**Tracked crawler for inspecting stainless tanks**

**Who needs it and why**
- Inspection contractors in dairies and food plants look for cracks inside tanks, silos and spray dryers. Today they send people in on ropes or scaffolding.
- They want a tethered crawler that drives over the wall and sends back close-up video. We expect to sell 40 a year.

**Where it works**
- Polished austenitic stainless steel, non-magnetic, dry or wet, on upright walls and under roofs.
- Vessels from 1.2 m diameter, turning in any direction.
- Straight, ground weld seams up to 10 mm wide.
- It must not scratch the wall. Hull and camera must withstand splashing water.

**What it must do**
- Drive at 200 mm/s.
- Carry 5 kg of extra instruments at its front.
- Carry a 30x zoom camera, 1920 x 1080, with its own light. View: at least 150° to each side, from 25° down to 70° up.
- Stop all motion at the stop button without letting go of the wall.
- Have an anchor for a safety rope, good for 1000 N.

**Size and mass**
- Passes a round manway of 450 mm, nose first.
- Travels in a case of 500 x 400 x 350 mm inside.
- Under 10 kg without tether, so one person can lift it in.

**What it connects to**
- Our existing tether: 36 V DC, 200 W nominal, 500 W peak, with Ethernet and the stop loop. Its plug fits a shell-12 bayonet flange socket with a special insert of eight size-16 contacts, fixed on a 20.6 mm square.

**Service**
- Worn running parts are changed on site with hand tools, without opening the electronics.

**Who makes it**
- A small-batch robot builder with printing, sheet-metal, turning, assembly and milling facilities. Regular suppliers cover casting, extrusion, moulding, springs, coatings, welding and circuit boards.

---

**1. What the wall asks**

I take the robot at 9 kg. With 5 kg of payload it weighs 14 × 9.81 = 137 N, and on an upright wall friction must carry all of that. In a 1.2 m vessel the belts' outer corners lie 217 mm from the robot's centre when it stands askew. The wall sags about 41 mm over that distance. The belts' ends are raised, so the wall under the hull lies up to 34.5 mm below the treads and slopes by up to 10°.

**2. Holding on: four sliding suction pads**

- Magnets fail on austenitic steel.
- One large suction skirt would have to follow 34 mm of curvature, and a single seam would empty it.
- Stepping feet would stop at every step. One stroke of my pad lift takes 1.9 s, so 200 mm/s is out of reach.

Four 86 mm pads therefore slide along under vacuum while two belts drive. At half a bar each pulls 0.05 N/mm² × 5,490 mm² = 275 N.

The pads stand 156 × 124 mm apart. A straight seam can touch three only if it is wider than 156 × 124 / 199 − 86 = 11 mm. A 10 mm seam meets two at most; these are lifted over it while the other two hold.

**3. Sharing the pull between pads and treads**

A rigidly mounted pad would keep its whole pull to itself. Each pad instead hangs on a rod, and a coil spring pulls it toward the hull: 125 N on a flat wall, 189 N at full reach. That presses the belts on with 4 × 125 = 500 N.

Of the remaining 150 N per pad, 123 N slides on a PTFE face and 27 N on a rubber lip. At friction of 0.1 and 0.5 the four drag with 103 N. The treads then need (137 + 103) / 500 = 0.48. They are silicone, which grips without scratching.

The lips reach 35.2 mm below the treads, and each pad swivels by 12° on a ball.

**4. Lowering the pads: a snail cam**

A servo turns a cam that pushes the rod down by 37 mm. A plain crank of 18.5 mm would need 153 N × 18.5 mm = 2.8 N m at mid-stroke, and the servo is rated 1.3 N m. A cam that spreads the rise over 310°, steeper where the spring is weak, needs 1.1 N m before friction. Two thin bearings carry the cam, so the servo gives torque only. Once the pad holds, the cam turns back and the spring acts on the wall.

If a pad lets go at full reach, the spring returns 5.7 J. A polyurethane buffer takes it.

**5. Vacuum that fails one pad at a time**

With a shared pump, one open pad would drain the rest. Each pad has its own filter, valve, sensor, check valve and pump head. A head gives 5.5 l/min free and reaches −75 kPa, so at −50 kPa it covers a leak of 5.5 × (1 − 50/75) = 1.8 l/min.

**6. Tracks**

- Bought T10 belts, 880 × 50 mm, run on 28-tooth HDPE pulleys with axles 300 mm apart. Acetal leaf springs bow the lower run 8 mm down to meet a concave wall.
- The climb needs (137 + 103 + 100) / 2 × 0.0445 = 7.6 N m a side; the 100 N is the belts rubbing on their leaf springs. Each gearmotor is rated 10 N m, peak 13.5. At 260°/s the belt runs at 202 mm/s.
- Two 6803 bearings in a cap carry each driven pulley, so the gearhead feels no belt pull.
- The idler slides up a T-slot to free the belt. An eccentric bush sets the tension.

**7. Hull and safety rope**

Aluminium side and end walls stand on a 2 mm floor. The lid, track frames, side plates and rope arm are HDPE in the model; in all but the side plates it stands for UHMWPE, as it does in the drive pulleys.

A 1000 N pull at the arm's nose lifts its front foot with 1000 × 182 / 122 = 1,490 N. The lid should not carry that. A 7075 beam under it leads the load through two pillars to the floor, beside the side walls' screws. At its root the beam sees 746 N × 76 mm / 280 mm³ = 203 MPa, well below the alloy's yield. A strap ties the rear foot to the rear wall.

**8. Camera**

Two more of the same servos pan and tilt the head. About 1 kg at 57 mm needs 0.56 N m against 1.3 N m. The pan spindle has its own bearing and lip seal.

**9. Power, leads and stop**

- The stop loop holds two switches in series. Either one cuts the tracks and the five servos in the hull and lets the brakes engage. Pumps, valves and camera have separate supplies and run on. The tilt servo still draws on the camera's supply, through the video board; two of the M12 plug's four power contacts must come to serve it alone.
- A climb takes 69 W at the pulleys, about 106 W at 65 % efficiency. Pumps, camera and electronics bring it to some 140 W.
- Leads pass the cams outside printed guards. The 4 mm pad tubes have loops that follow the stroke. The camera cable runs outside to an M12 plug and is clamped to the lid.

**Making 40 a year**

- Walls, bridges, cams, camera housings: milled aluminium. Pockets have corner radii of about 5.5 mm for ordinary cutters.
- Floor, deck, strap: laser-cut sheet; the strap is also bent.
- Lid, frames, plates, arm: milled HDPE, which needs no mould.
- Rods, axles, shafts, caps, sleeves: turned.
- Pad discs: rubber moulded on to hub and PTFE face. 160 a year justify a simple mould.
- Cam guards and cable cover: printed PA12.
- Bought: gearmotors, servos, pumps, valves, filters, belts, bearings, seals, connectors, zoom block.

**Assembly and service**

1. Screw the bridges with servos and cams to the floor. Add sleeves, springs and rods, then manifold, guards and pumps.
2. Build each side complete with its track, and stand both on the floor. Add the end walls.
3. Fit deck and boards.
4. Build the lid with pan unit, beam and arm. Plug its leads while it is held 130 mm up, then close it.
5. Screw the pad discs on from below. Fit the camera.

For a belt change only the side plate comes off. A pad disc unscrews from below.

**Check against the brief**

- Speed: 202 mm/s by calculation, only 1 % over the target; to be tested with the full payload.
- 1.2 m vessel: to be tested. The geometry leaves only 0.7 mm of reach to spare, and turning scrubs the belts sideways.
- 5 kg payload: its bracket goes on two M5 threads under the front wall. Torque met for a straight climb on the present springs; turning on the wall needs more and is to be tested. Grip on a dry wall to be tested; on a wet wall the full payload may slip. With the springs asked for under roof seams it needs (137 + 103) / (4 × 212) = 0.28 instead of 0.48; to be tested wet. They also press the belts harder on their leaf springs, with 100 × 212 / 125 = 170 N of friction, so the climb then takes at least (137 + 103 + 170) / 2 × 0.0445 = 9.1 of the rated 10 N m a side. That is too close to call met before the friction is measured.
- Seams on an upright wall: at most two pads lift. The other two press with 250 N, so the full payload needs friction of (137 + 52) / 250 = 0.76. To be tested; without payload it is 0.56. The springs asked for on a roof bring the 0.76 down to (137 + 52) / (2 × 212) = 0.45. A lifted lip clears the unloaded tread plane by only 1.8 mm, and these springs sink the treads deeper; to be tested with them.
- Seams on a roof: missed with the full payload. With both front pads lifted, the weight turns the hull about its rear pulleys with roughly 88 × 0.15 + 49 × 0.31 = 28 N m, and the two rear springs hold only 250 × 0.066 = 16.5 N m. The front would sag away. Without payload it is 13 N m; to be tested. Each spring must pull with well over 28 / (2 × 0.066) = 212 N on a flat wall, and its thicker wire needs a longer room. To leave 150 N on the wall takes (212 + 150) N / 5,490 mm² = 66 kPa, where a pump head covers only 5.5 × (1 − 66/75) = 0.7 l/min of leak, so larger pumps, stronger cam servos and buffers have to be worked out too.
- Roofs: four pads hold on with 1,100 N, and their springs pass 500 N of that to the hull, against 137 N. About the rear pulleys they hold 250 × (0.066 + 0.222) = 72 N m, against 28 N m with the payload. Holding met; driving to be tested.
- Scratching: soft contact faces, to be tested.
- Rope, 1000 N: to be tested. The beam stands a pull straight off the hull by calculation, but a pull toward the front, as in a climb, lifts the arm's rear foot with about 1000 × 154 / 122 = 1,260 N and loads the strap. Without help from the lid, the strap's bend then sees 1,260 N × 19 mm / 117 mm³ = 205 MPa, more than its 5052 sheet's yield of about 190 MPa, so it must be made thicker. The whole anchor, with its HDPE arm, is to be proof-loaded both ways.
- Manway: met. The section fits a 391 mm circle, or 416 mm with the rope link pulled upright.
- Case: met, 401 × 325 × about 310 mm; 424 mm long with the camera looking down ahead.
- Mass: rated 8 kg. My sum of the pieces is nearer 8.9 kg. Met by either; to be weighed. The larger springs, pumps and cam servos must share the 1.1 kg that is left.
- Camera: 30x zoom, 1920 x 1080, with LED lamps, met. The joints turn ±170° and −30° to +80°; whether the cable's loop follows to both ends is to be tested. So is the side load on the pan servo, since a single bearing can't hold the whole tipping moment.
- Power: 140 W in a climb, met. The stronger springs add 70 N × 0.202 m/s / 0.65 = 22 W and the larger pumps some more, to be checked against the 200 W. Peak to be tested behind a 15 A fuse.
- Tether plug: met, by a shell-12 socket with eight size-16 contacts in the lid.
- Stop: the circuit cuts the tracks, but their brakes must then hold 137 / 2 × 0.0445 = 3.0 N m a side at the pulleys, and the supplier has yet to state their torque; to be tested for pads and pan, whose unpowered servos a spring or the camera's weight may still turn. On the camera's own supply, which stays live, only a command can stop the tilt servo, so there the stop is missed. Its two contacts in the M12 plug must be fed from the supply that the stop loop cuts, with a lead of their own to the servo; whether the head then sags is to be tested. In a total power failure the check valves hold only until the pads leak, and then the rope must catch the robot.
- Splashing water: gaskets and seals on hull and camera head, to be tested; missed for the tilt servo, which stands outside unsealed. It must give way to a splash-proof one; foot and yoke may have to be fitted to it.
- Service on site: met for belts and pads; missed for the pad rods' sleeves and wipers, because the rods come out only with the hull open. The tube must join the rod's head instead, so that the rods come out from below; a seal there and a catch for the spring have to be worked out. The pumps, whose diaphragms wear, also lie in the closed hull; they need a hatch of their own, or a long enough life confirmed by the supplier.
- Cam servos: to be tested. 1.1 of 1.3 N m before friction is a thin margin, and the roller pushes beside the rod's axis, which adds friction in the sleeve. A stroke may briefly need more than the rated torque; the peak is 4.1 N m. The springs asked for on a roof raise the 1.1 to about 1.1 × 212 / 125 = 1.9 N m, which is beyond these servos' rating.

**Weak hold on roofs, and a tilt servo open to splashes**

Five changes are not in the model that follows: the stronger springs with their pumps, cam servos and buffers, the splash-proof tilt servo, that servo's supply through the stop loop, the rods' tube joint, and the thicker strap. All five hold up its release, and so does a hatch for the pumps unless their life is confirmed.

design.py (build123d, millimetres) builds the pieces and their assembly, and ends with product, the parts list, where each made piece names the folder of its shop programs. Its other words: bodies: what moves as one, the first standing still; joins: how the copies of a body hold; joints: a tree, each at 0 in the pose drawn; after: joints that move first; holds_by: the pair that keeps a setting, or hand, or load; lifted: off the floor for this move; stops: copies that meet at the end of a range; couples: gears, screws, belts and cables; followers: pushed along until they touch; rolls: how it runs on the floor; springs: their two ends; cables: drawn only; order: each copy with the way it comes from, and how far; show: about six seconds of the product at work; slack: loose by nature, but captive; along: threaded on before the wire is fixed; yearly: how many are made in a year; spec: the ratings, loads, sizes and flows of such a product; drives: what moves each axis; tools: tool points with their payload. Part 1 of 4:

FILE: design.py
"""Tracked vacuum crawler for tank inspection. The front points to -x; the left track is at -y."""

from functools import cache
from math import acos, atan2, cos, degrees, hypot, pi, radians, sin, tan

from build123d import *


LEFT, RIGHT, FRONT, REAR = -1, 1, -1, 1
SIDES, ENDS = (LEFT, RIGHT), (FRONT, REAR)
PITCH = {2: 0.4, 2.5: 0.45, 3: 0.5, 4: 0.7, 5: 0.8, 6: 1, 8: 1.25}  # ISO coarse threads
CLEAR = {2: 2.4, 2.5: 2.9, 3: 3.4, 4: 4.5, 5: 5.5, 6: 6.6}
HEAD_D = {2: 3.8, 2.5: 4.5, 3: 5.5, 4: 7, 5: 8.5, 6: 10}
KEY = {2: 1.5, 2.5: 2, 3: 2.5, 4: 3, 5: 4, 6: 5}
BEARINGS = {"6704": (20, 27, 4, 22.3), "6802": (15, 24, 5, 17.9), "6803": (17, 26, 5, 19.9), "6805": (25, 37, 7, 28.8)}
LEAD_IN = 0.4
SHAFT_FIT, HOUSING_FIT, PLASTIC_FIT = 0.012, 0.015, 0.09  # bearing seats: k5, N7, and the interference in plastics

# Belts: T10 with a K13 tracking guide, on 28-tooth pulleys
AXLE_X = 150
BELT_TEETH, PULLEY_TEETH = 88, 28
PULLEY_R, CORD_DEPTH = 43.6, 0.93
BELT_W, BELT_IN, BELT_BACK, TREAD = 50, 107, 2, 3
TOOTH_ROOT, TOOTH_TIP, TOOTH_H = 5.3, 3.5, 2.5
GUIDE_W, GUIDE_H, GUIDE_TIP = 13, 6.5, 4.5
BELT_BOW, BOW_R = 8, 300
BELT_MID = BELT_IN + BELT_W / 2
AXLE_Z = PULLEY_R + BELT_BACK + TREAD + BELT_BOW
PULLEY_W, RIM_BORE, RIM_MOUTH, RIM_STEP = 47, 69, 75, 3
GAP_MOUTH, GAP_FLOOR, GAP_DEPTH, GAP_R = 6.6, 4, 2.9, 2.1  # T10 tooth gap
GROOVE_W, GROOVE_D = 14, 73  # for the K13 guide

# Belt springs: a wavy leaf on each side of the belt's guide, under the track frame
LEAF_X, LEAF_T, LEAF_W, LEAF_Y = -11, 4, 14, 15
LOBE, LOBE_R, WAVE_ANGLE = 45, 70, 11
RISE_ANGLE, HEEL_R, LEAF_END = 28, 20, 99
LEAF_SCREW_X, LEAF_REST, LEAF_STOP = 95.5, (10, 30), 6  # the hump rests on a nose of the frame, and each tip thrusts on a shoulder
LEAF_SCREWS = [(end * LEAF_SCREW_X, side * LEAF_Y) for end in (-1, 1) for side in SIDES]

# Chassis
FRONT_X, REAR_X, HALF_W = -162, 188, 103
BELLY_Z, RIM_Z, CORNER_R = 32.5, 107, 3
FLOOR_T, SIDE_T, END_T, SKIN = 2, 7, 4, 1.5
FLOOR_Z = BELLY_Z + FLOOR_T
INNER_W = HALF_W - SIDE_T
INNER_FRONT, INNER_REAR = FRONT_X + END_T, REAR_X - END_T
MID_X = (FRONT_X + REAR_X) / 2
SCREW_Y = 99
CORNER_SCREW_Z = (40, 61, 82)
LID_SCREW_X = (INNER_FRONT + 3, MID_X, INNER_REAR - 3)
WALL_POCKETS = [(-126, -97, 38, 103), (-150, -110, 82, 103), (-87, 9, 44, 103), (17, 95, 44, 103), (105, 120, 38, 103), (124, 174, 82, 103),
                (-67, -25, 38, 60), (-15, 9, 38, 60), (17, 32, 38, 60), (42, 79, 38, 60), (-110, -70, 54, 80), (80, 120, 54, 80)]
TUBE_SLOTS, SLOT_R = [(-68, 5, 54, 84), (21, 84, 54, 84)], 8
TUBE_SEAL_T, TUBE_SEAL_LAP, TUBE_GRIP = 1.5, 3.5, 0.2  # a rubber sheet shuts each slot from inside
TUBE_HOLES = [{"rod": (-61, 74), "filter": (-6, 62)}, {"rod": (74, 74), "filter": (27, 62), "front exhaust": (27, 69), "rear exhaust": (27, 76)}]  # x, z
SADDLE_Z = 62
AUX_SOCKET = (-75, 91)  # y, z
TICK = (1, 18, 0.3)  # the centre mark on the front wall
SILL, SILL_BOSS, SILL_SCREW_IN, SILL_SCREW_Y = (6.5, 2.5), (7, 9.5), 3.5, (-72, -24, 24, 72)  # each end wall laps over the floor
MOUNT_Y, MOUNT_BOSS = (-48, 48), (11, 14)  # two M5 under the front wall take the payload's bracket
POD, POD_EDGE = (40, 32, 8), 1.5
POD_SCREWS = [(FRONT_X + 24, y) for y in (-10, 10)]
POD_LEAD_X, BELLY_CAMERA = FRONT_X + 13, (5.5, 20)

# Track frames and side plates
WIDTH, PLATE_T, PLATE_R, PLATE_EDGE = 325, 8, 38, 1.5
PLATE_IN = WIDTH / 2 - PLATE_T
PLATE_RECESS, PLATE_BOSS = (80, 66, 4.5), 16  # behind each end; it also clears the drive pulley's screws
PLATE_SCREWS = [(x, z) for x in (-89.5, 105) for z in (34, 86.5)]
WINDOW_AT, WINDOW, WINDOW_R = (3.5, 58.5), (147, 40), 8
PANE_T, PANE_LAP = 3, 3  # its rim laps so far over the frame
FRAME_W, FRAME_L, FRAME_Z = PLATE_IN - HALF_W, 232, (25, 96)
FRAME_ROOM, FRAME_ROOM_R = (-84, 95, 31, 89), 18
FRAME_WEB, FRAME_CLEFT = 4, 56  # each end is cleft from above, as far as a web before the room
FRAME_LIP = (3, 37)  # thickness and top of the lip that covers the seam of floor and wall
FRAME_SCREWS = [(x, z) for x in (-92, 100) for z in (47, 87)]
FILTER_X, FILTER_Y, FILTER_Z, FILTER_D, FILTER_L = (-40, 52), 128, 45, 12, 54
TUBE_D = 4
VENT_X, VENT_Y = -66, (112, 118)

# Track drive and idler, all
# A climb with the payload asks 7.6 N m a side: 137 N of weight, 103 N of pad drag and 100 N of the belts on their springs.
GEARHEAD, MOTOR, BRAKE, ENCODER = (36, 48), (40, 36), (32, 18), (22, 8)
GEAR_FACE, GEAR_PILOT, GEAR_PCD, GEAR_SHAFT = 113, (20, 2), 28, (10, 26.5)
GEAR_KEY, KEY_TOP, KEYWAY_TOP = (3, 22), 6.2, 6.4  # DIN 6885 A 3 x 3 x 22
CUP_D, CUP_PILOT, CUP_FLANGE, CUP_PCD, CUP_WEB = 39, 41, (58, 2), 50, 3.5  # the motor passes through the pilot's bore in the wall
CAP_D, CAP_NOSE, CAP_FLANGE, CAP_WEB = 42, 31, 3, 2
CUP_BEARINGS, SEAL_D, SEAL_W = (GEAR_FACE + CUP_WEB + 0.5, 130), 20, 4
CAP_TIP = CUP_BEARINGS[1] + BEARINGS["6803"][2] + SEAL_W + 1
HUB_FACE, HUB_FLANGE, HUB_PCD, HUB_PILOT, HUB_WEB, HUB_PEG = 144.5, (12, 3.5), 44, 22, 6, 8
PULLEY_RING, SHAFT_PLUG = (32, 54, 1.5), (16, 4)
AXLE_D, AXLE_COLLAR, AXLE_HEX, AXLE_THREAD, AXLE_NUT, SHIM = 10, 21, (7, 4), 7, (16, 5), (18, 1)  # M10 x 1
ECCENTRIC, BUSH_HEX, IDLER_SPAN = 1, (19, 4), 28  # the bush sets the belt's loop 2 longer or shorter
SLACK, SLOT_ANGLE, SLOT_ENTRY = 15.5, 45, (22, 9.6)  # slid so far up its T-slot, the idler gives the belt 20 of slack
SLOT_END, SLOT_LIP, SLOT_NECK, SLOT_HEAD = -1.6, 2.2, 5.2, (8.2, 3.7)  # for the head of an ISO 4017 M5
IDLER_HUB, IDLER_WEB = 30, 4

# Pad units, all. Turning in a vessel of 1.2 m, the wall lies up to 34.5 below the treads and slopes by 10 degrees; the lips reach 35.2 and swivel by 12.
# The pads stand so far apart that a straight seam 10 wide meets two at most.
# Held at -50 kPa a pad pulls with 275 N. Its spring passes 125 N of that to the tracks; 123 N slide on PTFE, and 27 N on the lip, whose rubber has a slip additive.
PAD_MID, PAD_X, PAD_Y, PAD_D, PAD_LIFT, STROKE, OVERRUN, SWIVEL = 6, 78, 62, 86, 4, 37, 2, 12
PADS = [(PAD_MID + end * PAD_X, side * PAD_Y) for end in ENDS for side in SIDES]
FILM_D, FILM_BORE, FILM_T, CHANNELS, CHANNEL_W, CHANNEL_SPAN = 75, 20, 0.5, 6, 2, 72
LIP_PROUD, LIP_T, LIP_TOE = 2.2, 1, 1.2
HUB_SEAT, HUB_D, HUB_RIM, HUB_COVER, HUB_THREAD = 1.5, 30, (60, 1.5), (4, 1), (26, 6)  # M26 x 1
BALL_R, BALL_H, BALL_FLAT, BALL_PLAY, BALL_SEAL, BALL_GLAND, BALL_CONE = 10, 7, 4, 0.03, 19.5, (22.3, 2), (19.8, 18.7, 1.6)
HUB_RING_H, HUB_RING_PINS = 7.5, (2, 20.8)
BALL_Z, HUB_TOP = PAD_LIFT + BALL_H, PAD_LIFT + BALL_H + HUB_RING_H
ROD_D, ROD_BORE, ROD_THREAD, ROD_RELIEF, ROD_SOCKET = 12, (8, 92), (10, 8), (8.6, 1.5), 6  # M10 x 1
ROD_HEAD, ROD_SPIGOT, SPIGOT_FLAT = (27, 6), (19, 5), 7.8
ROLLER, ROLLER_DROP, ROLLER_LUG, ROLLER_STUD = (8, 5), 5.5, (14, 5, 9), (4, 5)  # the lug: from the rod's axis, thick, wide
SLEEVE_D, SLEEVE_FLANGE, SLEEVE_NOSE, SLEEVE_PCD, SLEEVE_SEAL, SLEEVE_RECESS = 19, (46, 4), 4, 38, 19.5, 31.8
BUFFER = (17, 30, BELLY_Z - SLEEVE_FLANGE[1] - HUB_TOP)  # squeezed by half, it takes the 5.7 J of a pad that lets go at full reach
SPRING_D, SPRING_WIRE, SPRING_COILS, SPRING_L, SPRING_FREE = 26, 2.3, 11, 76, 136  # 125 N on a flat wall, 189 N at full reach; sleeve and head guide half its length
SPRING_TOP = FLOOR_Z + SPRING_L
ROD_TOP = SPRING_TOP + ROD_HEAD[1]
CAM_Z, CAM_OFFSET, CAM_REACH, CAM_TURN, CAM_IDLE, CAM_EASE = 97, 9, 41, 350, 40, 0.17  # 1.1 N m over the whole stroke, before friction
CAM_HUB, CAM_SHOULDER, CAM_T, CAM_WINDOWS = 13, (22, 0.5), 5.5, [(150, 17, 9), (197, 20.5, 14), (245, 24.5, 18)]  # angle, radius, diameter
BRIDGE, BRIDGE_WAIST, BRIDGE_SCREW_Y, TOE = (184, 10, 6), (52, 6.5), (-88, -32, 32, 88), (6, 7)
TOWER_W, TOWER_WINDOW, TOWER_BOSS, TOWER_TAB = 29, 15, 31, (9, 23)
GUARD_R, GUARD_SKIRT, GUARD_T, GUARD_GAP, GUARD_RIB, GUARD_PLAY = 41.8, 32, 1, 1, 2, 0.3

# Bus servo, X430 pattern: output along z, the case behind z = 0
SERVO_W, SERVO_DEPTH, SERVO_TOP, SERVO_FOOT = 28.5, 34, 11.25, 35.25
HORN_D, HORN_T, HORN_BOSS, HORN_PCD = 20.5, 2, 8, 16
SERVO_FACE_HOLES = [(x, y) for x in (-11, 11) for y in (8, -32)]
SERVO_FOOT_HOLES = [(x, z) for x in (-8, 8) for z in (-11, -23)]

# Vacuum and electrics, all
# Each pad has a pump head to itself, so a pad that leaks takes nothing from the others. It keeps -50 kPa against 1.8 l/min, and holds against 3.8.
MANIFOLD, MANIFOLD_POCKET, STATION_X, STATION_Y, NOSE_PORT_X, VALVE_Z = (52, 36, 22), (30, 28, 7), 18, 9, 7, 13
VALVE_THREAD, VALVE_CHAMBER, VALVE_NOSE, VALVE_L = (8, 4), 11.5, (4.5, 4), 22  # M8 x 1 cartridge
PUMP_OFFSET, PUMP_HEAD_Y, PUMP_MAT, PUMP_INLET_Y, PUMP_PORT_Z = 104, 31, (28, 24, 2), 22, 31
PUMP_SCREWS = [(0, side * PUMP_HEAD_Y) for side in SIDES]
PCB_T, PCB_LIFT = 1.6, 6.5
MAIN_AT, MAIN_SIZE, MAIN_HOLES = (146, 0), (62, 180), [(x, y) for x in (-27, 27) for y in (-78, 0, 78)]
DRIVER_X, DRIVER_SIZE, DRIVER_HOLES = 24, (72, 46), [(x, y) for x in (-32, 32) for y in (-19, 19)]
GAP_PAD = (20, 20, 7)
CONVERTER_AT, CONVERTER, CONVERTER_HOLES = (94.5, 0), (37, 58, 13), [(x, y) for x in (-13, 13) for y in (-23.5, 23.5)]
SWITCH_AT, SWITCH, SWITCH_PORTS, SWITCH_HOLES = (-126, 72), (38, 38, 10), 15, [(x, y) for x in (-16, 16) for y in (-16, 16)]
SPACER_H, DECK_T = 45, 1.5
DECK_UNDER = FLOOR_Z + SPACER_H
DECK_Z = DECK_UNDER + DECK_T
SPACERS = [(x, side * y) for x, y in ((-24, 26), (36, 26), (120, 68), (174, 68)) for side in SIDES]
DECK = [(-41, 53, 36.5), (74, 114, 30), (114, 180, 83)]  # from x to x, and half the width, under drive boards, converter and main board
DECK_SPINE, DECK_WINDOWS = 9, [(127, 165, 4, 76), (127, 165, -76, -4), (-4, 16, -26, 26)]
MAIN_PLUGS = {"left drive": (-23, -50), "stop": (-23, -26), "switch": (-22, 26), "right drive": (-22, 50), "sensors": (-10, 17),
              "camera": (-14, -62), **{f"servo {k + 1}": (-14, -4 - 11 * k) for k in range(5)}, "converter": (2.5, -33), "payload": (1.5, -7),
              "tether": (16, 8), "front pump": (-17, 85.5), "valves": (0, 85.5), "rear pump": (17, 85.5)}
PIN_PITCH = 2.5  # JST XH
DRIVER_PLUGS = {"main": (-28, 0), "motor": (28, 0), "brake": (19, -8), "encoder": (19, 6)}

# Lid
GASKET_T, GASKET_SET = 1.5, 1  # closed-cell foam
LID_Z, LEDGE_Z, LID_TOP = RIM_Z + GASKET_SET, 127, 144
NOSE_R, LID_EDGE, LEDGE_EDGE, COVE_R = 100, 8, 4, 6
LEDGE_RUN = 55  # the ledge's rounding runs out before the cove
LID_T, LID_SIDE, LID_BOSS, LID_COFFER = 4, 4, 13, 1.5
LID_COFFERS = [(-78, -40, -52, 52), (-78, 26, 58, 90), (-78, 26, -90, -58), (-34, 26, 22, 52), (66, 140, -22, 22), (48, 110, 28, 90), (116, 172, 28, 90),
               (66, 110, -90, -28), (116, 172, -90, -28)]
CEILING = LID_TOP - LID_T
LID_SCREW_Z = (121, 140.5, 140.5)
TETHER_AT, TETHER_FLANGE, TETHER_PATTERN, TETHER_D = (16, 0), 26.2, 20.6, 19  # MIL-DTL-26482 shell 12
M12_AT, PLUG_Z, PLUG_ARM = (50, -30), 28, 32
CLAMP_AT, CLAMP, CLAMP_SPAN = (-15, -30), (14, 45, 3), 29
CABLE_D, DIP_R, DIP_Z, DIP_BALL = 6, 35, LID_TOP - 2, 8  # the dip is 5 deep, so the clamp squeezes the cable by 1
PANEL_NUT = (15, 3)

# Rope arm: x and z of its outline, with the radius at each corner
ARM_T, NOSE_T, LUG_T, ARM_EDGE = 36, 26, 16, 6
ARM_OUTLINE = [(32, LID_TOP, 0), (62, LID_TOP, 0), (62, 263, 4), (150, 158, 20), (150, LID_TOP, 0), (172, LID_TOP, 0), (172, 166, 15),
               (184, 185, 8), (150, 199, 25), (66, 298, 130), (-33, 312, 8), (-33, 276, 14), (32, 275, 36)]
NOSE_TAPER = (-8, 18)
LUG_OUTLINE = [(160, LID_TOP, 0), (185, LID_TOP, 0), (185, 160, 4), (203, 160, 9), (201, 178, 12), (167, 192, 0)]
LUG_EYE, LUG_EYE_AT = 8, (192, 170)
LINK_X, LINK_Z, LINK_SLOT, LINK_FLOOR = -19, 298, 7, 281
LINK_WIRE, LINK_SMALL, LINK_BIG, LINK_SPAN, LINK_HANG = 5, 7.5, 12, 31, 15
LINK_SLEEVE, LINK_NUT, LINK_NUT_X = (10, 5.2, 1), (10, 20), 12  # the screw draws a steel sleeve against a cross dowel
FLUTE_R, FLUTE_DEPTH, FLUTE_Z = 10, 4.5, (166, 243)
SIDE_FLUTE, SIDE_FLUTE_R, SIDE_FLUTE_DEPTH = ((85, 258.5), (141, 192.5)), 8, 1.5

# The rope's pull goes from the arm's front foot by a beam and two pillars to the hull, and from its rear foot by a strap. All
ARM_SCREW_X, ARM_SCREW_Y, ARM_THREAD = (41, 163), 9, 39
BEAM_X, BEAM_H, BEAM_W, BEAM_PAD, BEAM_SHELF = 37, 15.5, (7, 3.5, 8), (2, 49, 15), 4  # BEAM_W: at the pad, the waist and the ends
PILLAR_Y, PILLAR_HEX, PILLAR_STUD = 91, 7, 8
STRAP_W, STRAP_T, STRAP_R, STRAP_FRONT, STRAP_FOOT = 44, 4, 5, 150, 92
STRAP_SCREWS = [(y, 99) for y in (-14, 14)]
FLOOR_SCREW_X = (-140, PAD_MID - PAD_X, -20, BEAM_X, PAD_MID + PAD_X, 124, 174)

# Pan and tilt
PAN_X, PAN_POSE, TILT_POSE = -121, 65, 17
PAN_RANGE, TILT_RANGE = (-170, 170), (-30, 80)  # from straight ahead and level; beyond 80 the rear cap nears the foot
FOOT_Z, FOOT_D, FOOT_TOP_D, FOOT_H, FOOT_BAND = LID_TOP - 2.5, 64, 47, 21, 5
FOOT_FLAT, FOOT_LEAN = 27.5, 6
FOOT_SOCKET, FOOT_SCREW_Z, FOOT_GAP = 14, 8, 0.4
PAN_BOSS_Z = LID_TOP - LID_BOSS
PAN_FACE_Z, PAN_WEB, PAN_HOUSING, PAN_SCREWS = PAN_BOSS_Z - 12, 3, (-24, 38, -24, 24), [(x, y) for x in (-19, 19) for y in (-19, 19)]
PAN_BEARING_Z, PAN_SEAL, SPINDLE_D, SPINDLE_WEB = PAN_BOSS_Z - 5, (32, 4), 24.9, 5
TILT_H, OPTIC_H = FOOT_H + SERVO_FOOT, 57
YOKE_PLATE, YOKE_LEG, YOKE_TOE = (54, 40, 2.5), (4, 24), 4.5
YOKE_SCREWS = [(x, z) for x in (-13.5, 13.5) for z in (-15, 15)]

# Camera head: x to its left, y up, z along the view, from above the tilt axis
HEAD_H, HEAD_W, HEAD_R, HEAD_WALL = 70, 90, 25, 2
BEZEL_W, BEZEL_FLAT, BEZEL_SLOPE, BEZEL_RADII = 121, 30.7, 30, (40, 19)
FACE_Z, SEAM_Z, BODY_Z, LOBE_Z, CAP_END = 57.5, 47, 28, 25, -58
FACE_EDGE, CAP_EDGE, LOBE_EDGE, LOBE_X, NECK_PAD = 3, 10, 3, 35, 63
FIN_COUNT, FIN_PITCH, FIN_SLOT, FIN_DEPTH, FIN_END = 9, 6.3, 4.2, 3, 42
SPIGOT_L, SPIGOT_PLAY, CORD, CORD_GROOVE = 8, 0.1, 1.5, (2.2, 1.1)
FACE_GASKET_T, FACE_GASKET_SET = 0.5, 0.4
LAMP_X, LAMP_Y, LAMP_D, LAMP_T = 44.5, 11.5, 20, 6
LAMP_SCREW_X, LAMP_LEAD_X, LAMP_LIP, LAMP_LEG, LED_PCD = 6.5, -7, 0.7, 2.2, 9.4
RING_D, RING_T, RING_SUNK, LENS_D, GLASS, RING_PCD = 63, 10.5, 1, 43, (48, 3), 56
ZOOM, ZOOM_Z, ZOOM_SCREWS = (50, 56), (-36, 46), [(-16, -24), (16, 6)]
SLED_T, SLED_H, SLED_EAR, SLED_BACK, SLED_FOOT = 1, 48, 35, -39, 12
FACE_SCREWS = [(x, y) for x in (-31.5, 31.5) for y in (-19.5, 19.5)]
VIDEO, VIDEO_HOLES = (38, 38, 5), [(x, y) for x in (-16, 16) for y in (-16, 16)]
TIE_X, TIE_Z, LEAD_X, CAP_UNDERCUT = 37.5, -51, 31.5, 18
COVER, COVER_Y, COVER_SEAT, COVER_SCREWS = (36, 19), -14, 39.5, [(-17, z) for z in (-8.5, 8.5)]
COVER_BOSS, COVER_SLOT_X, HEAD_FLOOR = (35.5, -3), 32.5, -30.5
TEST_PORT = (-5.5, 17)  # y, z of the leak-test plug, set back from the bezel's spigot
OUTLET, OUTLET_LEAN = (42, -30), 6
LOOP_X = 29  # the tilt servo's lead enters the head here
CABLE_BUSH = (2.2, 4, 5)


# ---------------------------------------------------------------- Features that many pieces share
UP, DOWN = (Align.CENTER, Align.CENTER, Align.MIN), (Align.CENTER, Align.CENTER, Align.MAX)


def facing(origin, normal, x_dir=None):
    """A place whose z points along normal."""
    return Location(Plane(origin, x_dir=x_dir, z_dir=normal))


def on_circle(pcd, count=4, start=45):
    return [(pcd / 2 * cos(radians(start + 360 * k / count)), pcd / 2 * sin(radians(start + 360 * k / count))) for k in range(count)]


def drill(d, depth, *places):
    """Plain holes, sunk from each place against its z."""
    with Locations(*places):
        Cylinder(d / 2, depth, align=DOWN, mode=Mode.SUBTRACT)


def tap(size, depth, *places):
    """Blind threads, drilled two pitches deeper."""
    drill(size, depth, *places)
    drill(size - PITCH[size], depth + 2 * PITCH[size], *places)


def countersink(size, *places):
    with Locations(*places):
        Cone(size / 2, 1.12 * size + 0.05, 0.62 * size + 0.05, align=DOWN, mode=Mode.SUBTRACT)


def lead_in(d, *places):
    with Locations(*places):
        Cone(d / 2, d / 2 + LEAD_IN, LEAD_IN, align=DOWN, mode=Mode.SUBTRACT)


def boss(d, height, *places):
    with Locations(*places):
        Cylinder(d / 2, height, align=UP)


def panels(spans, radius, plane=Plane.XY):
    """Round-cornered rectangles, each from x0 to x1 and y0 to y1."""
    with BuildSketch(plane) as sketch:
        for x0, x1, y0, y1 in spans:
            with Locations(((x0 + x1) / 2, (y0 + y1) / 2)):
                RectangleRounded(x1 - x0, y1 - y0, radius)
    return sketch.sketch


def outline(corners, plane=Plane.XY):
    """A polygon of (x, y, corner radius)."""
    with BuildSketch(plane) as sketch:
        with BuildLine():
            Polyline([corner[:2] for corner in corners], close=True)
        make_face()
        for x, y, radius in corners:
            if radius:
                fillet(sketch.vertices().sort_by_distance((x, y))[0], radius)
    return sketch.sketch


def section(*points):
    """The half section of a round piece, in (radius, z); a third number breaks that corner."""
    with BuildSketch(Plane.XZ) as sketch:
        with BuildLine():
            Polyline([point[:2] for point in points], close=True)
        make_face()
        for r, z, *broken in points:
            if broken:
                chamfer(sketch.vertices().sort_by_distance((r, z))[0], broken[0])
    return sketch.sketch


def hexagon(across_flats, plane=Plane.XY):
    with BuildSketch(plane) as sketch:
        RegularPolygon(across_flats / 2, 6, major_radius=False)
    return sketch.sketch


def ring(bore, outside, width):
    with BuildPart() as part:
        Cylinder(outside / 2, width, align=UP)
        drill(bore, width, (0, 0, width))
    return part.part


# ---------------------------------------------------------------- Standard parts
@cache
def make_cap_screw(size, length):
    with BuildPart() as part:
        revolve(section((0, -length), (size / 2, -length, 0.12 * size), (size / 2, 0), (HEAD_D[size] / 2, 0), (HEAD_D[size] / 2, size, 0.08 * size), (0, size)))
        extrude(hexagon(KEY[size], Plane.XY.offset(size)), -0.55 * size, mode=Mode.SUBTRACT)
    return part.part


@cache
def make_button_screw(size, length):
    rim, top = 0.95 * size, 0.55 * size
    with BuildPart() as part:
        revolve(section((0, -length), (size / 2, -length, 0.12 * size), (size / 2, 0), (rim, 0), (rim, top), (0, top)))
        fillet(part.edges().group_by(Axis.Z)[-1], 0.85 * top)
        extrude(hexagon(0.65 * size, Plane.XY.offset(top)), -0.35 * size, mode=Mode.SUBTRACT)
    return part.part


@cache
def make_flat_screw(size, length):
    with BuildPart() as part:
        revolve(section((0, -length), (size / 2, -length, 0.1 * size), (size / 2, -0.62 * size), (1.12 * size, 0), (0, 0)))
        extrude(hexagon(0.62 * size), -0.45 * size, mode=Mode.SUBTRACT)
    return part.part


def make_hex_bolt(size, length, across_flats, head):
    with BuildPart() as part:
        revolve(section((0, -length), (size / 2, -length, 0.12 * size), (size / 2, 0), (0, 0)))
        extrude(hexagon(across_flats), head)
    return part.part


def make_nut(size, across_flats, height):
    with BuildPart() as part:
        extrude(hexagon(across_flats), height)
        drill(size, height, (0, 0, height))
    return part.part


def make_set_screw(size, length):
    with BuildPart() as part:
        revolve(section((0, -length), (size / 2, -length, 0.12 * size), (size / 2, 0), (0, 0)))
        extrude(hexagon(size / 2), -0.7 * size, mode=Mode.SUBTRACT)
    return part.part


def make_thumb_screw():
    with BuildPart() as part:
        revolve(section((0, -9), (2, -9, 0.4), (2, 0), (4, 0), (4, 3), (5.5, 3), (5.5, 8.5, 0.6), (0, 8.5)))
        with Locations((0, 0, 3)), PolarLocations(5.6, 20):
            Box(0.7, 0.7, 5.5, rotation=(0, 0, 45), align=UP, mode=Mode.SUBTRACT)
        extrude(hexagon(3, Plane.XY.offset(8.5)), -2.5, mode=Mode.SUBTRACT)
    return part.part


@cache
def make_insert(size, length):
    with BuildPart() as part:
        Cylinder((size + 1) / 2, length, align=DOWN)
        drill(size, length, (0, 0, 0))
    return part.part


@cache
def make_spacer(length):
    with BuildPart() as part:
        extrude(hexagon(5.5), length)
        drill(3, length, (0, 0, length))
    return part.part


@cache
def make_inner_ring(name):
    bore, _, width, shoulder = BEARINGS[name]
    with BuildPart() as part:
        revolve(section((bore / 2, 0, 0.3), (shoulder / 2, 0), (shoulder / 2, width), (bore / 2, width, 0.3)))
    return part.part


@cache
def make_outer_ring(name):
    _, outside, width, shoulder = BEARINGS[name]
    race = shoulder / 2 + 0.1
    with BuildPart() as part:
        revolve(section((race, 0.3), (outside / 2 - 2, 0.3), (outside / 2 - 2, 0), (outside / 2, 0, 0.3), (outside / 2, width, 0.3),
                        (outside / 2 - 2, width), (outside / 2 - 2, width - 0.3), (race, width - 0.3)))
    return part.part


def make_o_ring(bore, cord):
    with BuildPart() as part:
        Torus((bore + cord) / 2, cord / 2)
    return part.part


def make_lip_seal(shaft, outside, width):
    lip, rim = shaft / 2 - 0.1, outside / 2 + 0.1
    with BuildPart() as part:
        revolve(section((lip, 0.8), (lip + 1, 0.8), (lip + 1.3, width - 1), (rim - 1.2, width - 1), (rim - 1.2, 0), (rim, 0), (rim, width),
                        (lip + 0.6, width), (lip, 1.4)))
    return part.part


# ---------------------------------------------------------------- Chassis
# Walls, frames and plates lie in their side view: x as on the robot, y up from the axles, z outward on the left side.
def from_axle(spans):
    return [(x0, x1, z0 - AXLE_Z, z1 - AXLE_Z) for x0, x1, z0, z1 in spans]


def up_slot(run, lift=-ECCENTRIC):
    """A place on the idler's T-slot, so far from where it works. The axle lies below the pulley's centre."""
    return run * cos(radians(SLOT_ANGLE)) - AXLE_X, run * sin(radians(SLOT_ANGLE)) + lift


def idler_slot(width, first, last, plane=Plane.XY, lift=-ECCENTRIC):
    with BuildSketch(plane) as sketch:
        with Locations(up_slot((first + last) / 2, lift)):
            SlotCenterToCenter(last - first, width, rotation=SLOT_ANGLE)
    return sketch.sketch


def make_left_wall():
    low, high, line = FLOOR_Z - AXLE_Z, RIM_Z - AXLE_Z, SCREW_Y - INNER_W
    (entry, entry_d), (head_w, head_h) = SLOT_ENTRY, SLOT_HEAD
    with BuildPart() as part:
        with Locations((MID_X, (low + high) / 2)):
            Box(INNER_REAR - INNER_FRONT, high - low, SIDE_T, align=UP)
        extrude(panels(from_axle(WALL_POCKETS), 5.5), SIDE_T - SKIN, mode=Mode.SUBTRACT)
        extrude(panels(from_axle(TUBE_SLOTS), SLOT_R), SIDE_T, mode=Mode.SUBTRACT)
        drill(CUP_PILOT, SIDE_T, (AXLE_X, 0, SIDE_T))
        lead_in(CUP_PILOT, (AXLE_X, 0, SIDE_T))
        drill(4, SIDE_T, *[(AXLE_X + x, y, SIDE_T) for x, y in on_circle(CUP_PCD)])
        extrude(idler_slot(SLOT_NECK, SLOT_END, entry, Plane.XY.offset(SIDE_T)), -SLOT_LIP, mode=Mode.SUBTRACT)
        extrude(idler_slot(head_w, SLOT_END, entry, Plane.XY.offset(SIDE_T - SLOT_LIP)), -head_h, mode=Mode.SUBTRACT)
        drill(entry_d, SLOT_LIP + head_h, (*up_slot(entry), SIDE_T))
        drill(CLEAR[4], SIDE_T, *[(x, z - AXLE_Z, SIDE_T) for x, z in FRAME_SCREWS])
        drill(3, SIDE_T, (MID_X, SADDLE_Z - AXLE_Z, SIDE_T))
        tap(3, 7, *[facing((x, low, line), (0, -1, 0)) for x in FLOOR_SCREW_X])
        tap(3, 10, *[facing((x, high, line), (0, 1, 0)) for x in LID_SCREW_X])
        tap(2.5, 5.5, *[facing((x, z - AXLE_Z, line), (way, 0, 0)) for x, way in ((INNER_FRONT, -1), (INNER_REAR, 1)) for z in CORNER_SCREW_Z])
    return part.part


def make_right_wall():
    with BuildPart() as part:
        add(mirror(make_left_wall(), Plane.YZ, mode=Mode.PRIVATE))
    return part.part


def tube_seal(k):
    """Glued in the wall's pocket over a slot, it grips each tube that passes; the two sides' lie alike"""
    (x0, x1, z0, z1), lap = TUBE_SLOTS[k], TUBE_SEAL_LAP
    with BuildPart() as part:
        with BuildSketch():
            add(panels(from_axle([(x0 - lap, x1 + lap, z0 - lap, z1 + lap)]), SLOT_R + lap))
            with Locations(*[(x, z - AXLE_Z) for x, z in TUBE_HOLES[k].values()]):
                Circle((TUBE_D - TUBE_GRIP) / 2, mode=Mode.SUBTRACT)
        extrude(amount=TUBE_SEAL_T)
    return part.part


def make_front_tube_seal():
    return tube_seal(0)


def make_rear_tube_seal():
    return tube_seal(1)


def end_wall(pockets, mounts=()):
    """Seen from outside: y up from the belly, z outward. Its sill is screwed down on the floor"""
    height, half, (depth, lap) = RIM_Z - BELLY_Z, INNER_W - 0.2, SILL
    screws = [(side * SCREW_Y, z - BELLY_Z, END_T) for side in SIDES for z in CORNER_SCREW_Z]
    top, bosses = FLOOR_T + lap, sorted([(x, *SILL_BOSS) for x in SILL_SCREW_Y] + [(x, *MOUNT_BOSS) for x in mounts])
    crests = [corner for x, wide, high in bosses for corner in ((x - wide / 2, top, 3.2), (x - wide / 2, FLOOR_T + high, 2), (x + wide / 2, FLOOR_T + high, 2), (x + wide / 2, top, 3.2))]
    with BuildPart() as part:
        Box(2 * HALF_W, height, END_T, align=(Align.CENTER, Align.MIN, Align.MIN))
        fillet(part.edges().filter_by(Axis.Y).group_by(Axis.Z)[-1], CORNER_R)
        extrude(panels(pockets, 5.5), END_T - SKIN, mode=Mode.SUBTRACT)
        extrude(outline([(half, top, 0), (half, FLOOR_T, 0), (-half, FLOOR_T, 0), (-half, top, 0), *crests]), depth, dir=(0, 0, -1))
        tap(3, 7, *[facing((x, FLOOR_T, -SILL_SCREW_IN), (0, -1, 0)) for x in SILL_SCREW_Y])
        drill(CLEAR[2.5], END_T, *screws)
        drill(4.8, 2.5, *screws)
    return part.part


def make_front_wall():
    (wide, high), (tick_w, tick_l, tick_depth) = MOUNT_BOSS, TICK
    with BuildPart() as part:
        add(end_wall([(-93, -55, 13, 68), (-41, 41, 13, 68), (55, 93, 13, 45)], MOUNT_Y))
        extrude(panels([(x - wide / 2, x + wide / 2, FLOOR_T, FLOOR_T + high) for x in MOUNT_Y], 2), -wide)
        tap(5, 10, *[facing((x, FLOOR_T, -wide / 2), (0, -1, 0)) for x in MOUNT_Y])
        drill(12, END_T, (-AUX_SOCKET[0], AUX_SOCKET[1] - BELLY_Z, END_T))  # M12 x 1 for the payload socket
        with BuildSketch(Plane.XY.offset(END_T)):
            SlotOverall(2 * tick_l, tick_w, rotation=90)
        extrude(amount=-tick_depth, mode=Mode.SUBTRACT)
    return part.part


def make_rear_wall():
    with BuildPart() as part:
        add(end_wall([(-93, -22, 13, 70), (22, 93, 13, 70), (-18, 18, 6, 54)]))
        drill(CLEAR[4], END_T, *[(y, z - BELLY_Z, END_T) for y, z in STRAP_SCREWS])
    return part.part


FLOOR_SCREWS = [(x, side * SCREW_Y) for x in FLOOR_SCREW_X for side in SIDES]
FLOOR_SCREWS += [(x, y) for x in (INNER_FRONT + SILL_SCREW_IN, INNER_REAR - SILL_SCREW_IN) for y in SILL_SCREW_Y]
SLEEVE_HOLES = on_circle(SLEEVE_PCD, 4, -90)[:3]  # into three toes of the bridge
SLEEVE_SCREWS = [(x + (inward if x < PAD_MID else -inward), y + across) for x, y in PADS for inward, across in SLEEVE_HOLES]
PILLARS = [(BEAM_X, side * PILLAR_Y) for side in SIDES]
BRIDGE_SCREWS = [(PAD_MID + end * (PAD_X - CAM_REACH + BRIDGE[2] / 2), y) for end in ENDS for y in BRIDGE_SCREW_Y]
MANIFOLD_HOLES = [(end * (MANIFOLD[0] / 2 - 5), 0) for end in ENDS]
MANIFOLD_SCREWS = [(PAD_MID + x, y) for x, y in MANIFOLD_HOLES]
PUMP_FEET = [(end * PUMP_OFFSET + x, y) for end in ENDS for x, y in PUMP_SCREWS]
SWITCH_FEET = [(SWITCH_AT[0] + x, SWITCH_AT[1] + y) for x, y in SWITCH_HOLES]
STANDOFF_D = 4.2


def make_floor():
    with BuildPart() as part:
        with BuildSketch():
            with Locations((MID_X, 0)):
                Rectangle(INNER_REAR - INNER_FRONT, 2 * HALF_W)
            with Locations(*FLOOR_SCREWS, *BRIDGE_SCREWS, *SLEEVE_SCREWS, *SPACERS, *MANIFOLD_SCREWS, *PUMP_FEET, *POD_SCREWS):
                Circle(CLEAR[3] / 2, mode=Mode.SUBTRACT)
            with Locations(*PILLARS):
                Circle(CLEAR[4] / 2, mode=Mode.SUBTRACT)
            with Locations(*[(INNER_FRONT + MOUNT_BOSS[0] / 2, y) for y in MOUNT_Y]):
                Circle(CLEAR[5] / 2, mode=Mode.SUBTRACT)
            with Locations(*PADS):
                Circle(SLEEVE_D / 2 + 0.1, mode=Mode.SUBTRACT)
            with Locations(*SWITCH_FEET):
                Circle(STANDOFF_D / 2, mode=Mode.SUBTRACT)
            with Locations((POD_LEAD_X, 0)):
                Circle(CABLE_BUSH[1] / 2, mode=Mode.SUBTRACT)
        extrude(amount=FLOOR_T)
    return part.part


def make_belly_pod():
    """Its origin is the middle of its upper front edge. The belly camera in it looks back at the pads"""
    length, width, height = POD
    with BuildPart() as part:
        with Locations((length / 2, 0)):
            Box(length, width, height, align=DOWN)
        fillet(part.edges().filter_by(Axis.X).group_by(Axis.Z)[0], POD_EDGE)
        extrude(panels([(0, length, -width / 2, width / 2)], 2), -height, mode=Mode.INTERSECT)
        extrude(panels([(8, length - BELLY_CAMERA[1], -4, 4)], 3.5), -(height - 1), mode=Mode.SUBTRACT)
        drill(BELLY_CAMERA[0], BELLY_CAMERA[1] + 3, facing((length, 0, -height / 2), (1, 0, 0)))
        drill(3, height, *[(x - FRONT_X, y, 0) for x, y in POD_SCREWS])
    return part.part


def make_belly_camera():
    with BuildPart() as part:
        Cylinder(BELLY_CAMERA[0] / 2 - 0.03, BELLY_CAMERA[1], align=DOWN)
        drill(3, 0.4, (0, 0, 0))
    return part.part


def make_aux_socket():
    with BuildPart() as part:
        revolve(section((0, -10), (6, -10), (6, 0), (7.5, 0), (7.5, 1.5), (6.5, 1.5), (6.5, 10, 0.4), (5.3, 10), (5.3, 4), (4.3, 4), (4.3, 9), (0, 9)))
        boss(2, 1.2, *[facing((side * 6.3, 0, 5.5), (side, 0, 0)) for side in SIDES])
        drill(1, 3, *[(x, y, 9) for x, y in on_circle(4.6)])
    return part.part


# ---------------------------------------------------------------- Tracks
def belt_arcs():
    """The belt's inner face as four arcs, anticlockwise: centre, radius, first and last angle."""
    lobe_y = BOW_R - PULLEY_R - BELT_BOW
    runs = [(AXLE_X + LEAF_X - LOBE, lobe_y), (AXLE_X - LEAF_X - LOBE, lobe_y)]
    front, rear = (degrees(atan2(x, y) - acos((BOW_R - PULLEY_R) / hypot(x, y))) for x, y in runs)
    return [((-AXLE_X, 0), PULLEY_R, 90, 270 - front), ((LEAF_X - LOBE, lobe_y), BOW_R, 270 - front, 270),
            ((LEAF_X + LOBE, lobe_y), BOW_R, 270, 270 + rear), ((AXLE_X, 0), PULLEY_R, 270 + rear, 450)]


def belt_loop(out):
    """All that lies within a line so far outside the belt's inner face."""
    with BuildSketch() as sketch:
        with BuildLine():
            arcs = [CenterArc(centre, radius + out, first, last - first) for centre, radius, first, last in belt_arcs()]
            for arc, following in zip(arcs, arcs[1:] + arcs[:1]):
                Line(arc @ 1, following @ 0)
        make_face()
    return sketch.sketch


def belt_opening(tip, height, z):
    """The room inside the belt, with a tooth at each pitch of the cords from the middle of the upper run."""
    cords = belt_loop(CORD_DEPTH).wire()
    start, land = cords.param_at_point(cords.closest_points((0, 2 * PULLEY_R))[0]), 2 * pi * PULLEY_R / PULLEY_TEETH - TOOTH_ROOT
    points = []
    for k in range(2 * BELT_TEETH):
        share = (start + k / (2 * BELT_TEETH)) % 1
        at, along = cords.position_at(share), cords.tangent_at(share)
        inward = Vector(-along.Y, along.X) * (1 if at.cross(along).Z > 0 else -1)
        width, depth = (land, 0) if k % 2 else (tip, height)
        points += [at + inward * (CORD_DEPTH + depth) + along * (end * width / 2) for end in (-1, 1)]
    return Plane.XY.offset(z) * Face(Wire.make_polygon(points))


def make_belt():
    with BuildPart() as part:
        extrude(belt_loop(BELT_BACK), BELT_W / 2, both=True)
        extrude(belt_opening(GUIDE_TIP, GUIDE_H, -BELT_W / 2), BELT_W, dir=(0, 0, 1), mode=Mode.SUBTRACT, clean=False)
        bands = [belt_opening(TOOTH_TIP, TOOTH_H, z) for z in (-BELT_W / 2, GUIDE_W / 2)]
        extrude(Compound(bands).faces(), (BELT_W - GUIDE_W) / 2, dir=(0, 0, 1), mode=Mode.SUBTRACT, clean=False)
    return part.part


def make_tread():
    """The silicone backing with which the belt is sold."""
    with BuildPart() as part:
        extrude(belt_loop(BELT_BACK + TREAD), BELT_W / 2, both=True)
        extrude(belt_loop(BELT_BACK), BELT_W / 2, both=True, mode=Mode.SUBTRACT)
    return part.part


GROOVE_Z, HUB_PEGS = (BELT_W - GROOVE_W) / 2, on_circle(HUB_PCD, start=0)


def pulley_rim():
    """The outside of a pulley's half section, from its inner face to its outer one."""
    return [(PULLEY_R, 0), (PULLEY_R, GROOVE_Z), (GROOVE_D / 2, GROOVE_Z), (GROOVE_D / 2, GROOVE_Z + GROOVE_W), (PULLEY_R, GROOVE_Z + GROOVE_W), (PULLEY_R, PULLEY_W)]


def tooth_gaps():
    """Gaps for a T10 belt, with round roots for the cutter."""
    floor, flare = PULLEY_R - GAP_DEPTH, (GAP_MOUTH - GAP_FLOOR) / 2 / GAP_DEPTH
    mouth = GAP_FLOOR / 2 + flare * (GAP_DEPTH + 1)
    gap = outline([(floor, -GAP_FLOOR / 2, GAP_R), (PULLEY_R + 1, -mouth, 0), (PULLEY_R + 1, mouth, 0), (floor, GAP_FLOOR / 2, GAP_R)])
    with BuildSketch() as sketch:
        with PolarLocations(0, PULLEY_TEETH):
            add(gap)
    return sketch.sketch


def make_drive_pulley():
    """Four pegs of the shaft drive its web. HDPE stands for UHMWPE"""
    web, step = HUB_FACE - BELT_IN, GROOVE_Z - RIM_STEP
    with BuildPart() as part:
        revolve(section((RIM_MOUTH / 2, 0), *pulley_rim(), (RIM_MOUTH / 2, PULLEY_W), (RIM_MOUTH / 2, web + HUB_WEB),
                        (HUB_PILOT / 2, web + HUB_WEB), (HUB_PILOT / 2, web, LEAD_IN), (RIM_BORE / 2, web), (RIM_BORE / 2, step), (RIM_MOUTH / 2, step)))
        extrude(tooth_gaps(), PULLEY_W, mode=Mode.SUBTRACT)
        drill(HUB_PEG, HUB_WEB, *[(x, y, web + HUB_WEB) for x, y in HUB_PEGS])
    return part.part


def make_pulley_ring():
    """Screwed down on the pegs, it keeps the pulley on them"""
    bore, outside, thick = PULLEY_RING
    with BuildPart() as part:
        add(ring(bore, outside, thick))
        drill(CLEAR[4], thick, *[(x, y, thick) for x, y in HUB_PEGS])
    return part.part


IDLER_BEARINGS = (0, IDLER_SPAN)


def make_idler_pulley():
    _, outside, width, _ = BEARINGS["6802"]
    seat, bore, far = (outside - PLASTIC_FIT) / 2, outside / 2 - 1.5, IDLER_BEARINGS[1]
    step = GROOVE_Z + GROOVE_W + RIM_STEP
    with BuildPart() as part:
        revolve(section((seat, 0, LEAD_IN), *pulley_rim(), (RIM_MOUTH / 2, PULLEY_W), (RIM_MOUTH / 2, step), (RIM_BORE / 2, step), (RIM_BORE / 2, IDLER_WEB),
                        (IDLER_HUB / 2, IDLER_WEB), (IDLER_HUB / 2, far + width), (seat, far + width, LEAD_IN), (seat, far), (bore, far), (bore, width), (seat, width)))
        extrude(tooth_gaps(), PULLEY_W, mode=Mode.SUBTRACT)
    return part.part


AXLE_L = PLATE_IN - HALF_W


def make_idler_axle():
    """z = 0 is the chassis wall. Turned by its hexagon, it clamps itself on the bolt in the wall's T-slot"""
    r, collar, (flats, high) = AXLE_D / 2, BELT_IN - SHIM[1] - HALF_W, AXLE_HEX
    end = AXLE_L - high
    with BuildPart() as part:
        revolve(section((0, 0), (AXLE_COLLAR / 2, 0), (AXLE_COLLAR / 2, collar), (r - 0.02, collar), (r - 0.02, end - AXLE_THREAD - 1.5), (r - 0.7, end - AXLE_THREAD - 1.5),
                        (r - 0.7, end - AXLE_THREAD), (r, end - AXLE_THREAD), (r, end, 0.6), (0, end)))
        extrude(hexagon(flats, Plane.XY.offset(end)), high)
        tap(5, 16, facing((0, 0, 0), (0, 0, -1)))
        tap(4, 10, (0, 0, AXLE_L))
    return part.part


BUSH_SHOULDER = IDLER_SPAN + BEARINGS["6802"][2]
BUSH_TOP = BUSH_SHOULDER + 1 + BUSH_HEX[1]


def make_idler_bush():
    """The eccentric in the idler's bearings, from whose inner face z counts. Turned by its hexagon it tensions the belt, and the axle's nut clamps it"""
    (bore, _, _, shoulder), (flats, high) = BEARINGS["6802"], BUSH_HEX
    r, tip = bore / 2 - 0.005, 0.3 - SHIM[1]
    with BuildPart() as part:
        revolve(section((0, tip), (r, tip, 0.2), (r, BUSH_SHOULDER), (shoulder / 2, BUSH_SHOULDER), (shoulder / 2, BUSH_TOP - high), (0, BUSH_TOP - high)))
        extrude(hexagon(flats, Plane.XY.offset(BUSH_TOP)), -high)
        drill(AXLE_D, BUSH_TOP - tip, (0, -ECCENTRIC, BUSH_TOP))
    return part.part


def make_bearing_spacer():
    """Between the idler's inner rings"""
    bore, _, width, shoulder = BEARINGS["6802"]
    return ring(bore + 0.2, shoulder, IDLER_SPAN - width)


GEAR_SCREWS = on_circle(GEAR_PCD, start=0)

def make_drive_cup():
    """z = 0 is the chassis wall. It holds the gearmotor, and draws out with it once the bearing cap is off"""
    face, end, (flange, thick) = GEAR_FACE - HALF_W, GEAR_FACE + CUP_WEB - HALF_W, CUP_FLANGE
    pilot, room, bore = CUP_PILOT / 2 - 0.02, GEARHEAD[0] / 2 + 0.25, GEAR_PILOT[0] / 2
    screws = [(x, y, end) for x, y in GEAR_SCREWS]
    with BuildPart() as part:
        revolve(section((room, -4, LEAD_IN), (pilot, -4, LEAD_IN), (pilot, 0), (flange / 2, 0), (flange / 2, thick), (CUP_D / 2 - 0.02, thick), (CUP_D / 2 - 0.02, end, LEAD_IN),
                        (bore, end), (bore, face), (room, face)))
        drill(CLEAR[4], thick, *[(x, y, thick) for x, y in on_circle(CUP_PCD)])
        drill(CLEAR[3], CUP_WEB, *screws)
        countersink(3, *screws)
    return part.part


CAP_START = HALF_W + CUP_FLANGE[1]


def make_bearing_cap():
    """z = 0 lies on the cup's flange. Its two 6803 carry the pulley, so that no belt pull reaches the gearhead"""
    _, outside, width, _ = BEARINGS["6803"]
    near, far, tip = (out - CAP_START for out in (*CUP_BEARINGS, CAP_TIP))
    seat, flange = (outside - HOUSING_FIT) / 2, CUP_FLANGE[0] / 2
    with BuildPart() as part:
        revolve(section((CUP_D / 2, 0, LEAD_IN), (flange, 0), (flange, CAP_FLANGE), (CAP_D / 2, CAP_FLANGE), (CAP_D / 2, near + CAP_WEB, LEAD_IN), (CAP_NOSE / 2, near + CAP_WEB),
                        (CAP_NOSE / 2, tip, LEAD_IN), (seat, tip, 0.5), (seat, far), (seat - 1.5, far), (seat - 1.5, near + width), (seat, near + width), (seat, near, LEAD_IN), (CUP_D / 2, near)))
        drill(CLEAR[4], CAP_FLANGE, *[(x, y, CAP_FLANGE) for x, y in on_circle(CUP_PCD)])
    return part.part


SHAFT_START = GEAR_FACE + GEAR_PILOT[1] + 0.5
SHAFT_SOCKET, SHAFT_END = GEAR_SHAFT[1], HUB_FACE + HUB_WEB - SHAFT_START


def make_drive_shaft():
    """z = 0 is its inner end, which takes the gearhead's keyed shaft; a plug shuts the outer one. A key reaches the cap's screws between its arms"""
    shoulder, face, (arm, thick) = CUP_BEARINGS[1] + BEARINGS["6803"][2] - SHAFT_START, HUB_FACE - SHAFT_START, HUB_FLANGE
    bore, seat, pilot, plug = GEAR_SHAFT[0] / 2, (BEARINGS["6803"][0] + SHAFT_FIT) / 2, HUB_PILOT / 2 - 0.03, SHAFT_PLUG[0] / 2
    with BuildPart() as part:
        with BuildSketch(Plane.XY.offset(face)) as arms:
            with PolarLocations(0, 2, angular_range=180):
                SlotCenterToCenter(HUB_PCD, arm)
            fillet(arms.vertices().sort_by_distance((0, 0))[:4], 8)
        extrude(amount=-thick)
        drill(2 * plug, thick, (0, 0, face))
        revolve(section((bore, 0, 0.3), (seat, 0, LEAD_IN), (seat, shoulder), (SEAL_D / 2, shoulder, LEAD_IN), (SEAL_D / 2, face), (pilot, face), (pilot, SHAFT_END, LEAD_IN),
                        (plug, SHAFT_END, LEAD_IN), (plug, SHAFT_SOCKET), (bore, SHAFT_SOCKET)))
        boss(HUB_PEG - 0.1, HUB_WEB, *[(x, y, face) for x, y in HUB_PEGS])
        drill(4, HUB_WEB + thick, *[(x, y, SHAFT_END) for x, y in HUB_PEGS])
        Box(KEYWAY_TOP, GEAR_KEY[0], SHAFT_SOCKET, align=(Align.MIN, Align.CENTER, Align.MIN), mode=Mode.SUBTRACT)
    return part.part


def make_shaft_plug():
    r, high = SHAFT_PLUG[0] / 2 + 0.25, SHAFT_PLUG[1]
    with BuildPart() as part:
        revolve(section((0, 0), (r, 0), (r, -high, LEAD_IN), (r - 1.5, -high), (r - 1.5, -1.5), (0, -1.5)))
    return part.part


def make_gearhead():
    pilot, high = GEAR_PILOT
    with BuildPart() as part:
        Cylinder(GEARHEAD[0] / 2, GEARHEAD[1], align=DOWN)
        Cylinder(pilot / 2 - 0.02, high, align=UP)
        drill(GEAR_SHAFT[0] + 0.1, 14, (0, 0, high))
        drill(pilot + 0.1, 4.2, (0, 0, -7.9))
        drill(3, 8, *[(x, y, 0) for x, y in GEAR_SCREWS])
    return part.part


def make_gearhead_shaft():
    r, length, carrier, (key_w, key_l) = GEAR_SHAFT[0] / 2 - 0.01, GEAR_SHAFT[1], GEAR_PILOT[0] / 2, GEAR_KEY
    with BuildPart() as part:
        revolve(section((0, -12), (carrier, -12), (carrier, -8), (r, -8), (r, length, LEAD_IN), (0, length)))
        with Locations((0, 0, length - key_l - 1)):
            Box(KEY_TOP, key_w - 0.02, key_l, align=(Align.MIN, Align.CENTER, Align.MIN))
    return part.part


CAN_SOCKET = (10, 3, 5)


def make_can(d, length):
    """Motor, brake or encoder behind z = 0, with its keyed socket sunk in toward +y."""
    with BuildPart() as part:
        revolve(section((0, -length), (d / 2, -length, 0.8), (d / 2, 0, 0.8), (0, 0)))
        with Locations((0, d / 2, -length / 2)):
            Box(*CAN_SOCKET, align=(Align.CENTER, Align.MAX, Align.CENTER), mode=Mode.SUBTRACT)
    return part.part


def track_frame():
    """The hollow block inside the belt; z = 0 is the chassis wall. Its side's two pump heads blow out through its underside. HDPE stands for UHMWPE"""
    low, high = (z - AXLE_Z for z in FRAME_Z)
    middle, rail, (x0, x1, _, z1), (lip_t, lip_top) = BELT_MID - HALF_W, FRAME_ROOM[2] - FRAME_Z[0], FRAME_ROOM, FRAME_LIP
    from_below, way = lambda x, out: facing((x, low, out), (0, -1, 0)), [middle + side * (GUIDE_W + 3) / 2 for side in SIDES]
    with BuildPart() as part:
        with BuildSketch():
            with Locations((0, (low + high) / 2)):
                Rectangle(FRAME_L, high - low)
            rest, (tip, root) = leaf_hump() + LEAF_T / 2 - AXLE_Z, LEAF_REST
            add(outline([(LEAF_X - root, low + 1, 0), (LEAF_X - root, low, 0), (LEAF_X - root / 2, low, 9), (LEAF_X - tip / 2, rest, 0),
                         (LEAF_X + tip / 2, rest, 0), (LEAF_X + root / 2, low, 9), (LEAF_X + root, low, 0), (LEAF_X + root, low + 1, 0)]))
            with Locations(*[(LEAF_X + end * (LEAF_END + LEAF_STOP / 2), low - LEAF_T / 2) for end in ENDS]):
                Rectangle(LEAF_STOP, LEAF_T)  # the belt springs' shoulders
            with Locations((-AXLE_X, 0), (AXLE_X, 0)):
                Circle(PULLEY_R + 2, mode=Mode.SUBTRACT)
            add(idler_slot(2 * PULLEY_R + 1.4, 0, SLACK, lift=0), mode=Mode.SUBTRACT)  # room for the slackened idler
        extrude(amount=FRAME_W)
        extrude(panels(from_axle([FRAME_ROOM]), FRAME_ROOM_R, Plane.XY.offset(lip_t)), FRAME_W, mode=Mode.SUBTRACT)
        extrude(panels(from_axle([(x0, x1, lip_top, z1)]), FRAME_ROOM_R), lip_t, mode=Mode.SUBTRACT)
        with Locations((0, high, middle)):
            Box(FRAME_L, 8, way[1] - way[0], mode=Mode.SUBTRACT)  # way for the belt's guide
        extrude(panels([(x0 - FRAME_L, x0 - FRAME_WEB, *way), (x1 + FRAME_WEB, x1 + FRAME_L, *way)], 6.2, Plane.XZ.offset(-high)), FRAME_CLEFT, mode=Mode.SUBTRACT)
        drill(5, 10, *[(x, z - AXLE_Z, FRAME_W) for x, z in PLATE_SCREWS], *[facing((x, z - AXLE_Z, 0), (0, 0, -1)) for x, z in FRAME_SCREWS])
        drill(CLEAR[3], rail, *[from_below(x, FILTER_Y - HALF_W) for x in FILTER_X])
        drill(4, 7.5, *[from_below(LEAF_X + x, middle + y) for x, y in LEAF_SCREWS if x < 0])
        drill(4, 12, *[from_below(LEAF_X + x, middle + y) for x, y in LEAF_SCREWS if x > 0])
        drill(TUBE_D, rail + 1, *[from_below(VENT_X, y - HALF_W) for y in VENT_Y])
    return part.part


def make_left_frame():
    return track_frame()


def make_right_frame():
    with BuildPart() as part:
        add(mirror(track_frame(), Plane.YZ, mode=Mode.PRIVATE))
    return part.part


def rim_outline(more):
    """The pane's rim about the window's middle; it is larger all round than the frame's room"""
    (x, z), (_, end, low, high), lap = WINDOW_AT, FRAME_ROOM, PANE_LAP + more
    return panels([(x - end - lap, end - x + lap, low - z - lap, high - z + lap)], FRAME_ROOM_R + lap)


def make_left_plate():
    screws = [(-AXLE_X, -ECCENTRIC, PLATE_T), *[(x, z - AXLE_Z, PLATE_T) for x, z in PLATE_SCREWS]]
    window, (long, wide, deep) = Plane.XY.shift_origin((WINDOW_AT[0], WINDOW_AT[1] - AXLE_Z)), PLATE_RECESS
    with BuildPart() as part:
        with BuildSketch():
            SlotCenterToCenter(2 * AXLE_X, 2 * PLATE_R)
        extrude(amount=PLATE_T)
        fillet(part.edges().group_by(Axis.Z)[-1], PLATE_EDGE)
        with BuildSketch(window):
            RectangleRounded(*WINDOW, WINDOW_R)
        extrude(amount=PLATE_T, mode=Mode.SUBTRACT)
        extrude(window * rim_outline(0.2), PANE_T, mode=Mode.SUBTRACT)
        with BuildSketch():
            with Locations(*[(end * (AXLE_X + (wide - long) / 2), 0) for end in ENDS]):
                SlotOverall(long, wide)
            with Locations(screws[0][:2]):
                Circle(PLATE_BOSS / 2, mode=Mode.SUBTRACT)
        extrude(amount=deep, mode=Mode.SUBTRACT)
        drill(CLEAR[4], PLATE_T, *screws)
        countersink(4, *screws)
    return part.part


def make_right_plate():
    with BuildPart() as part:
        add(mirror(make_left_plate(), Plane.YZ, mode=Mode.PRIVATE))
    return part.part
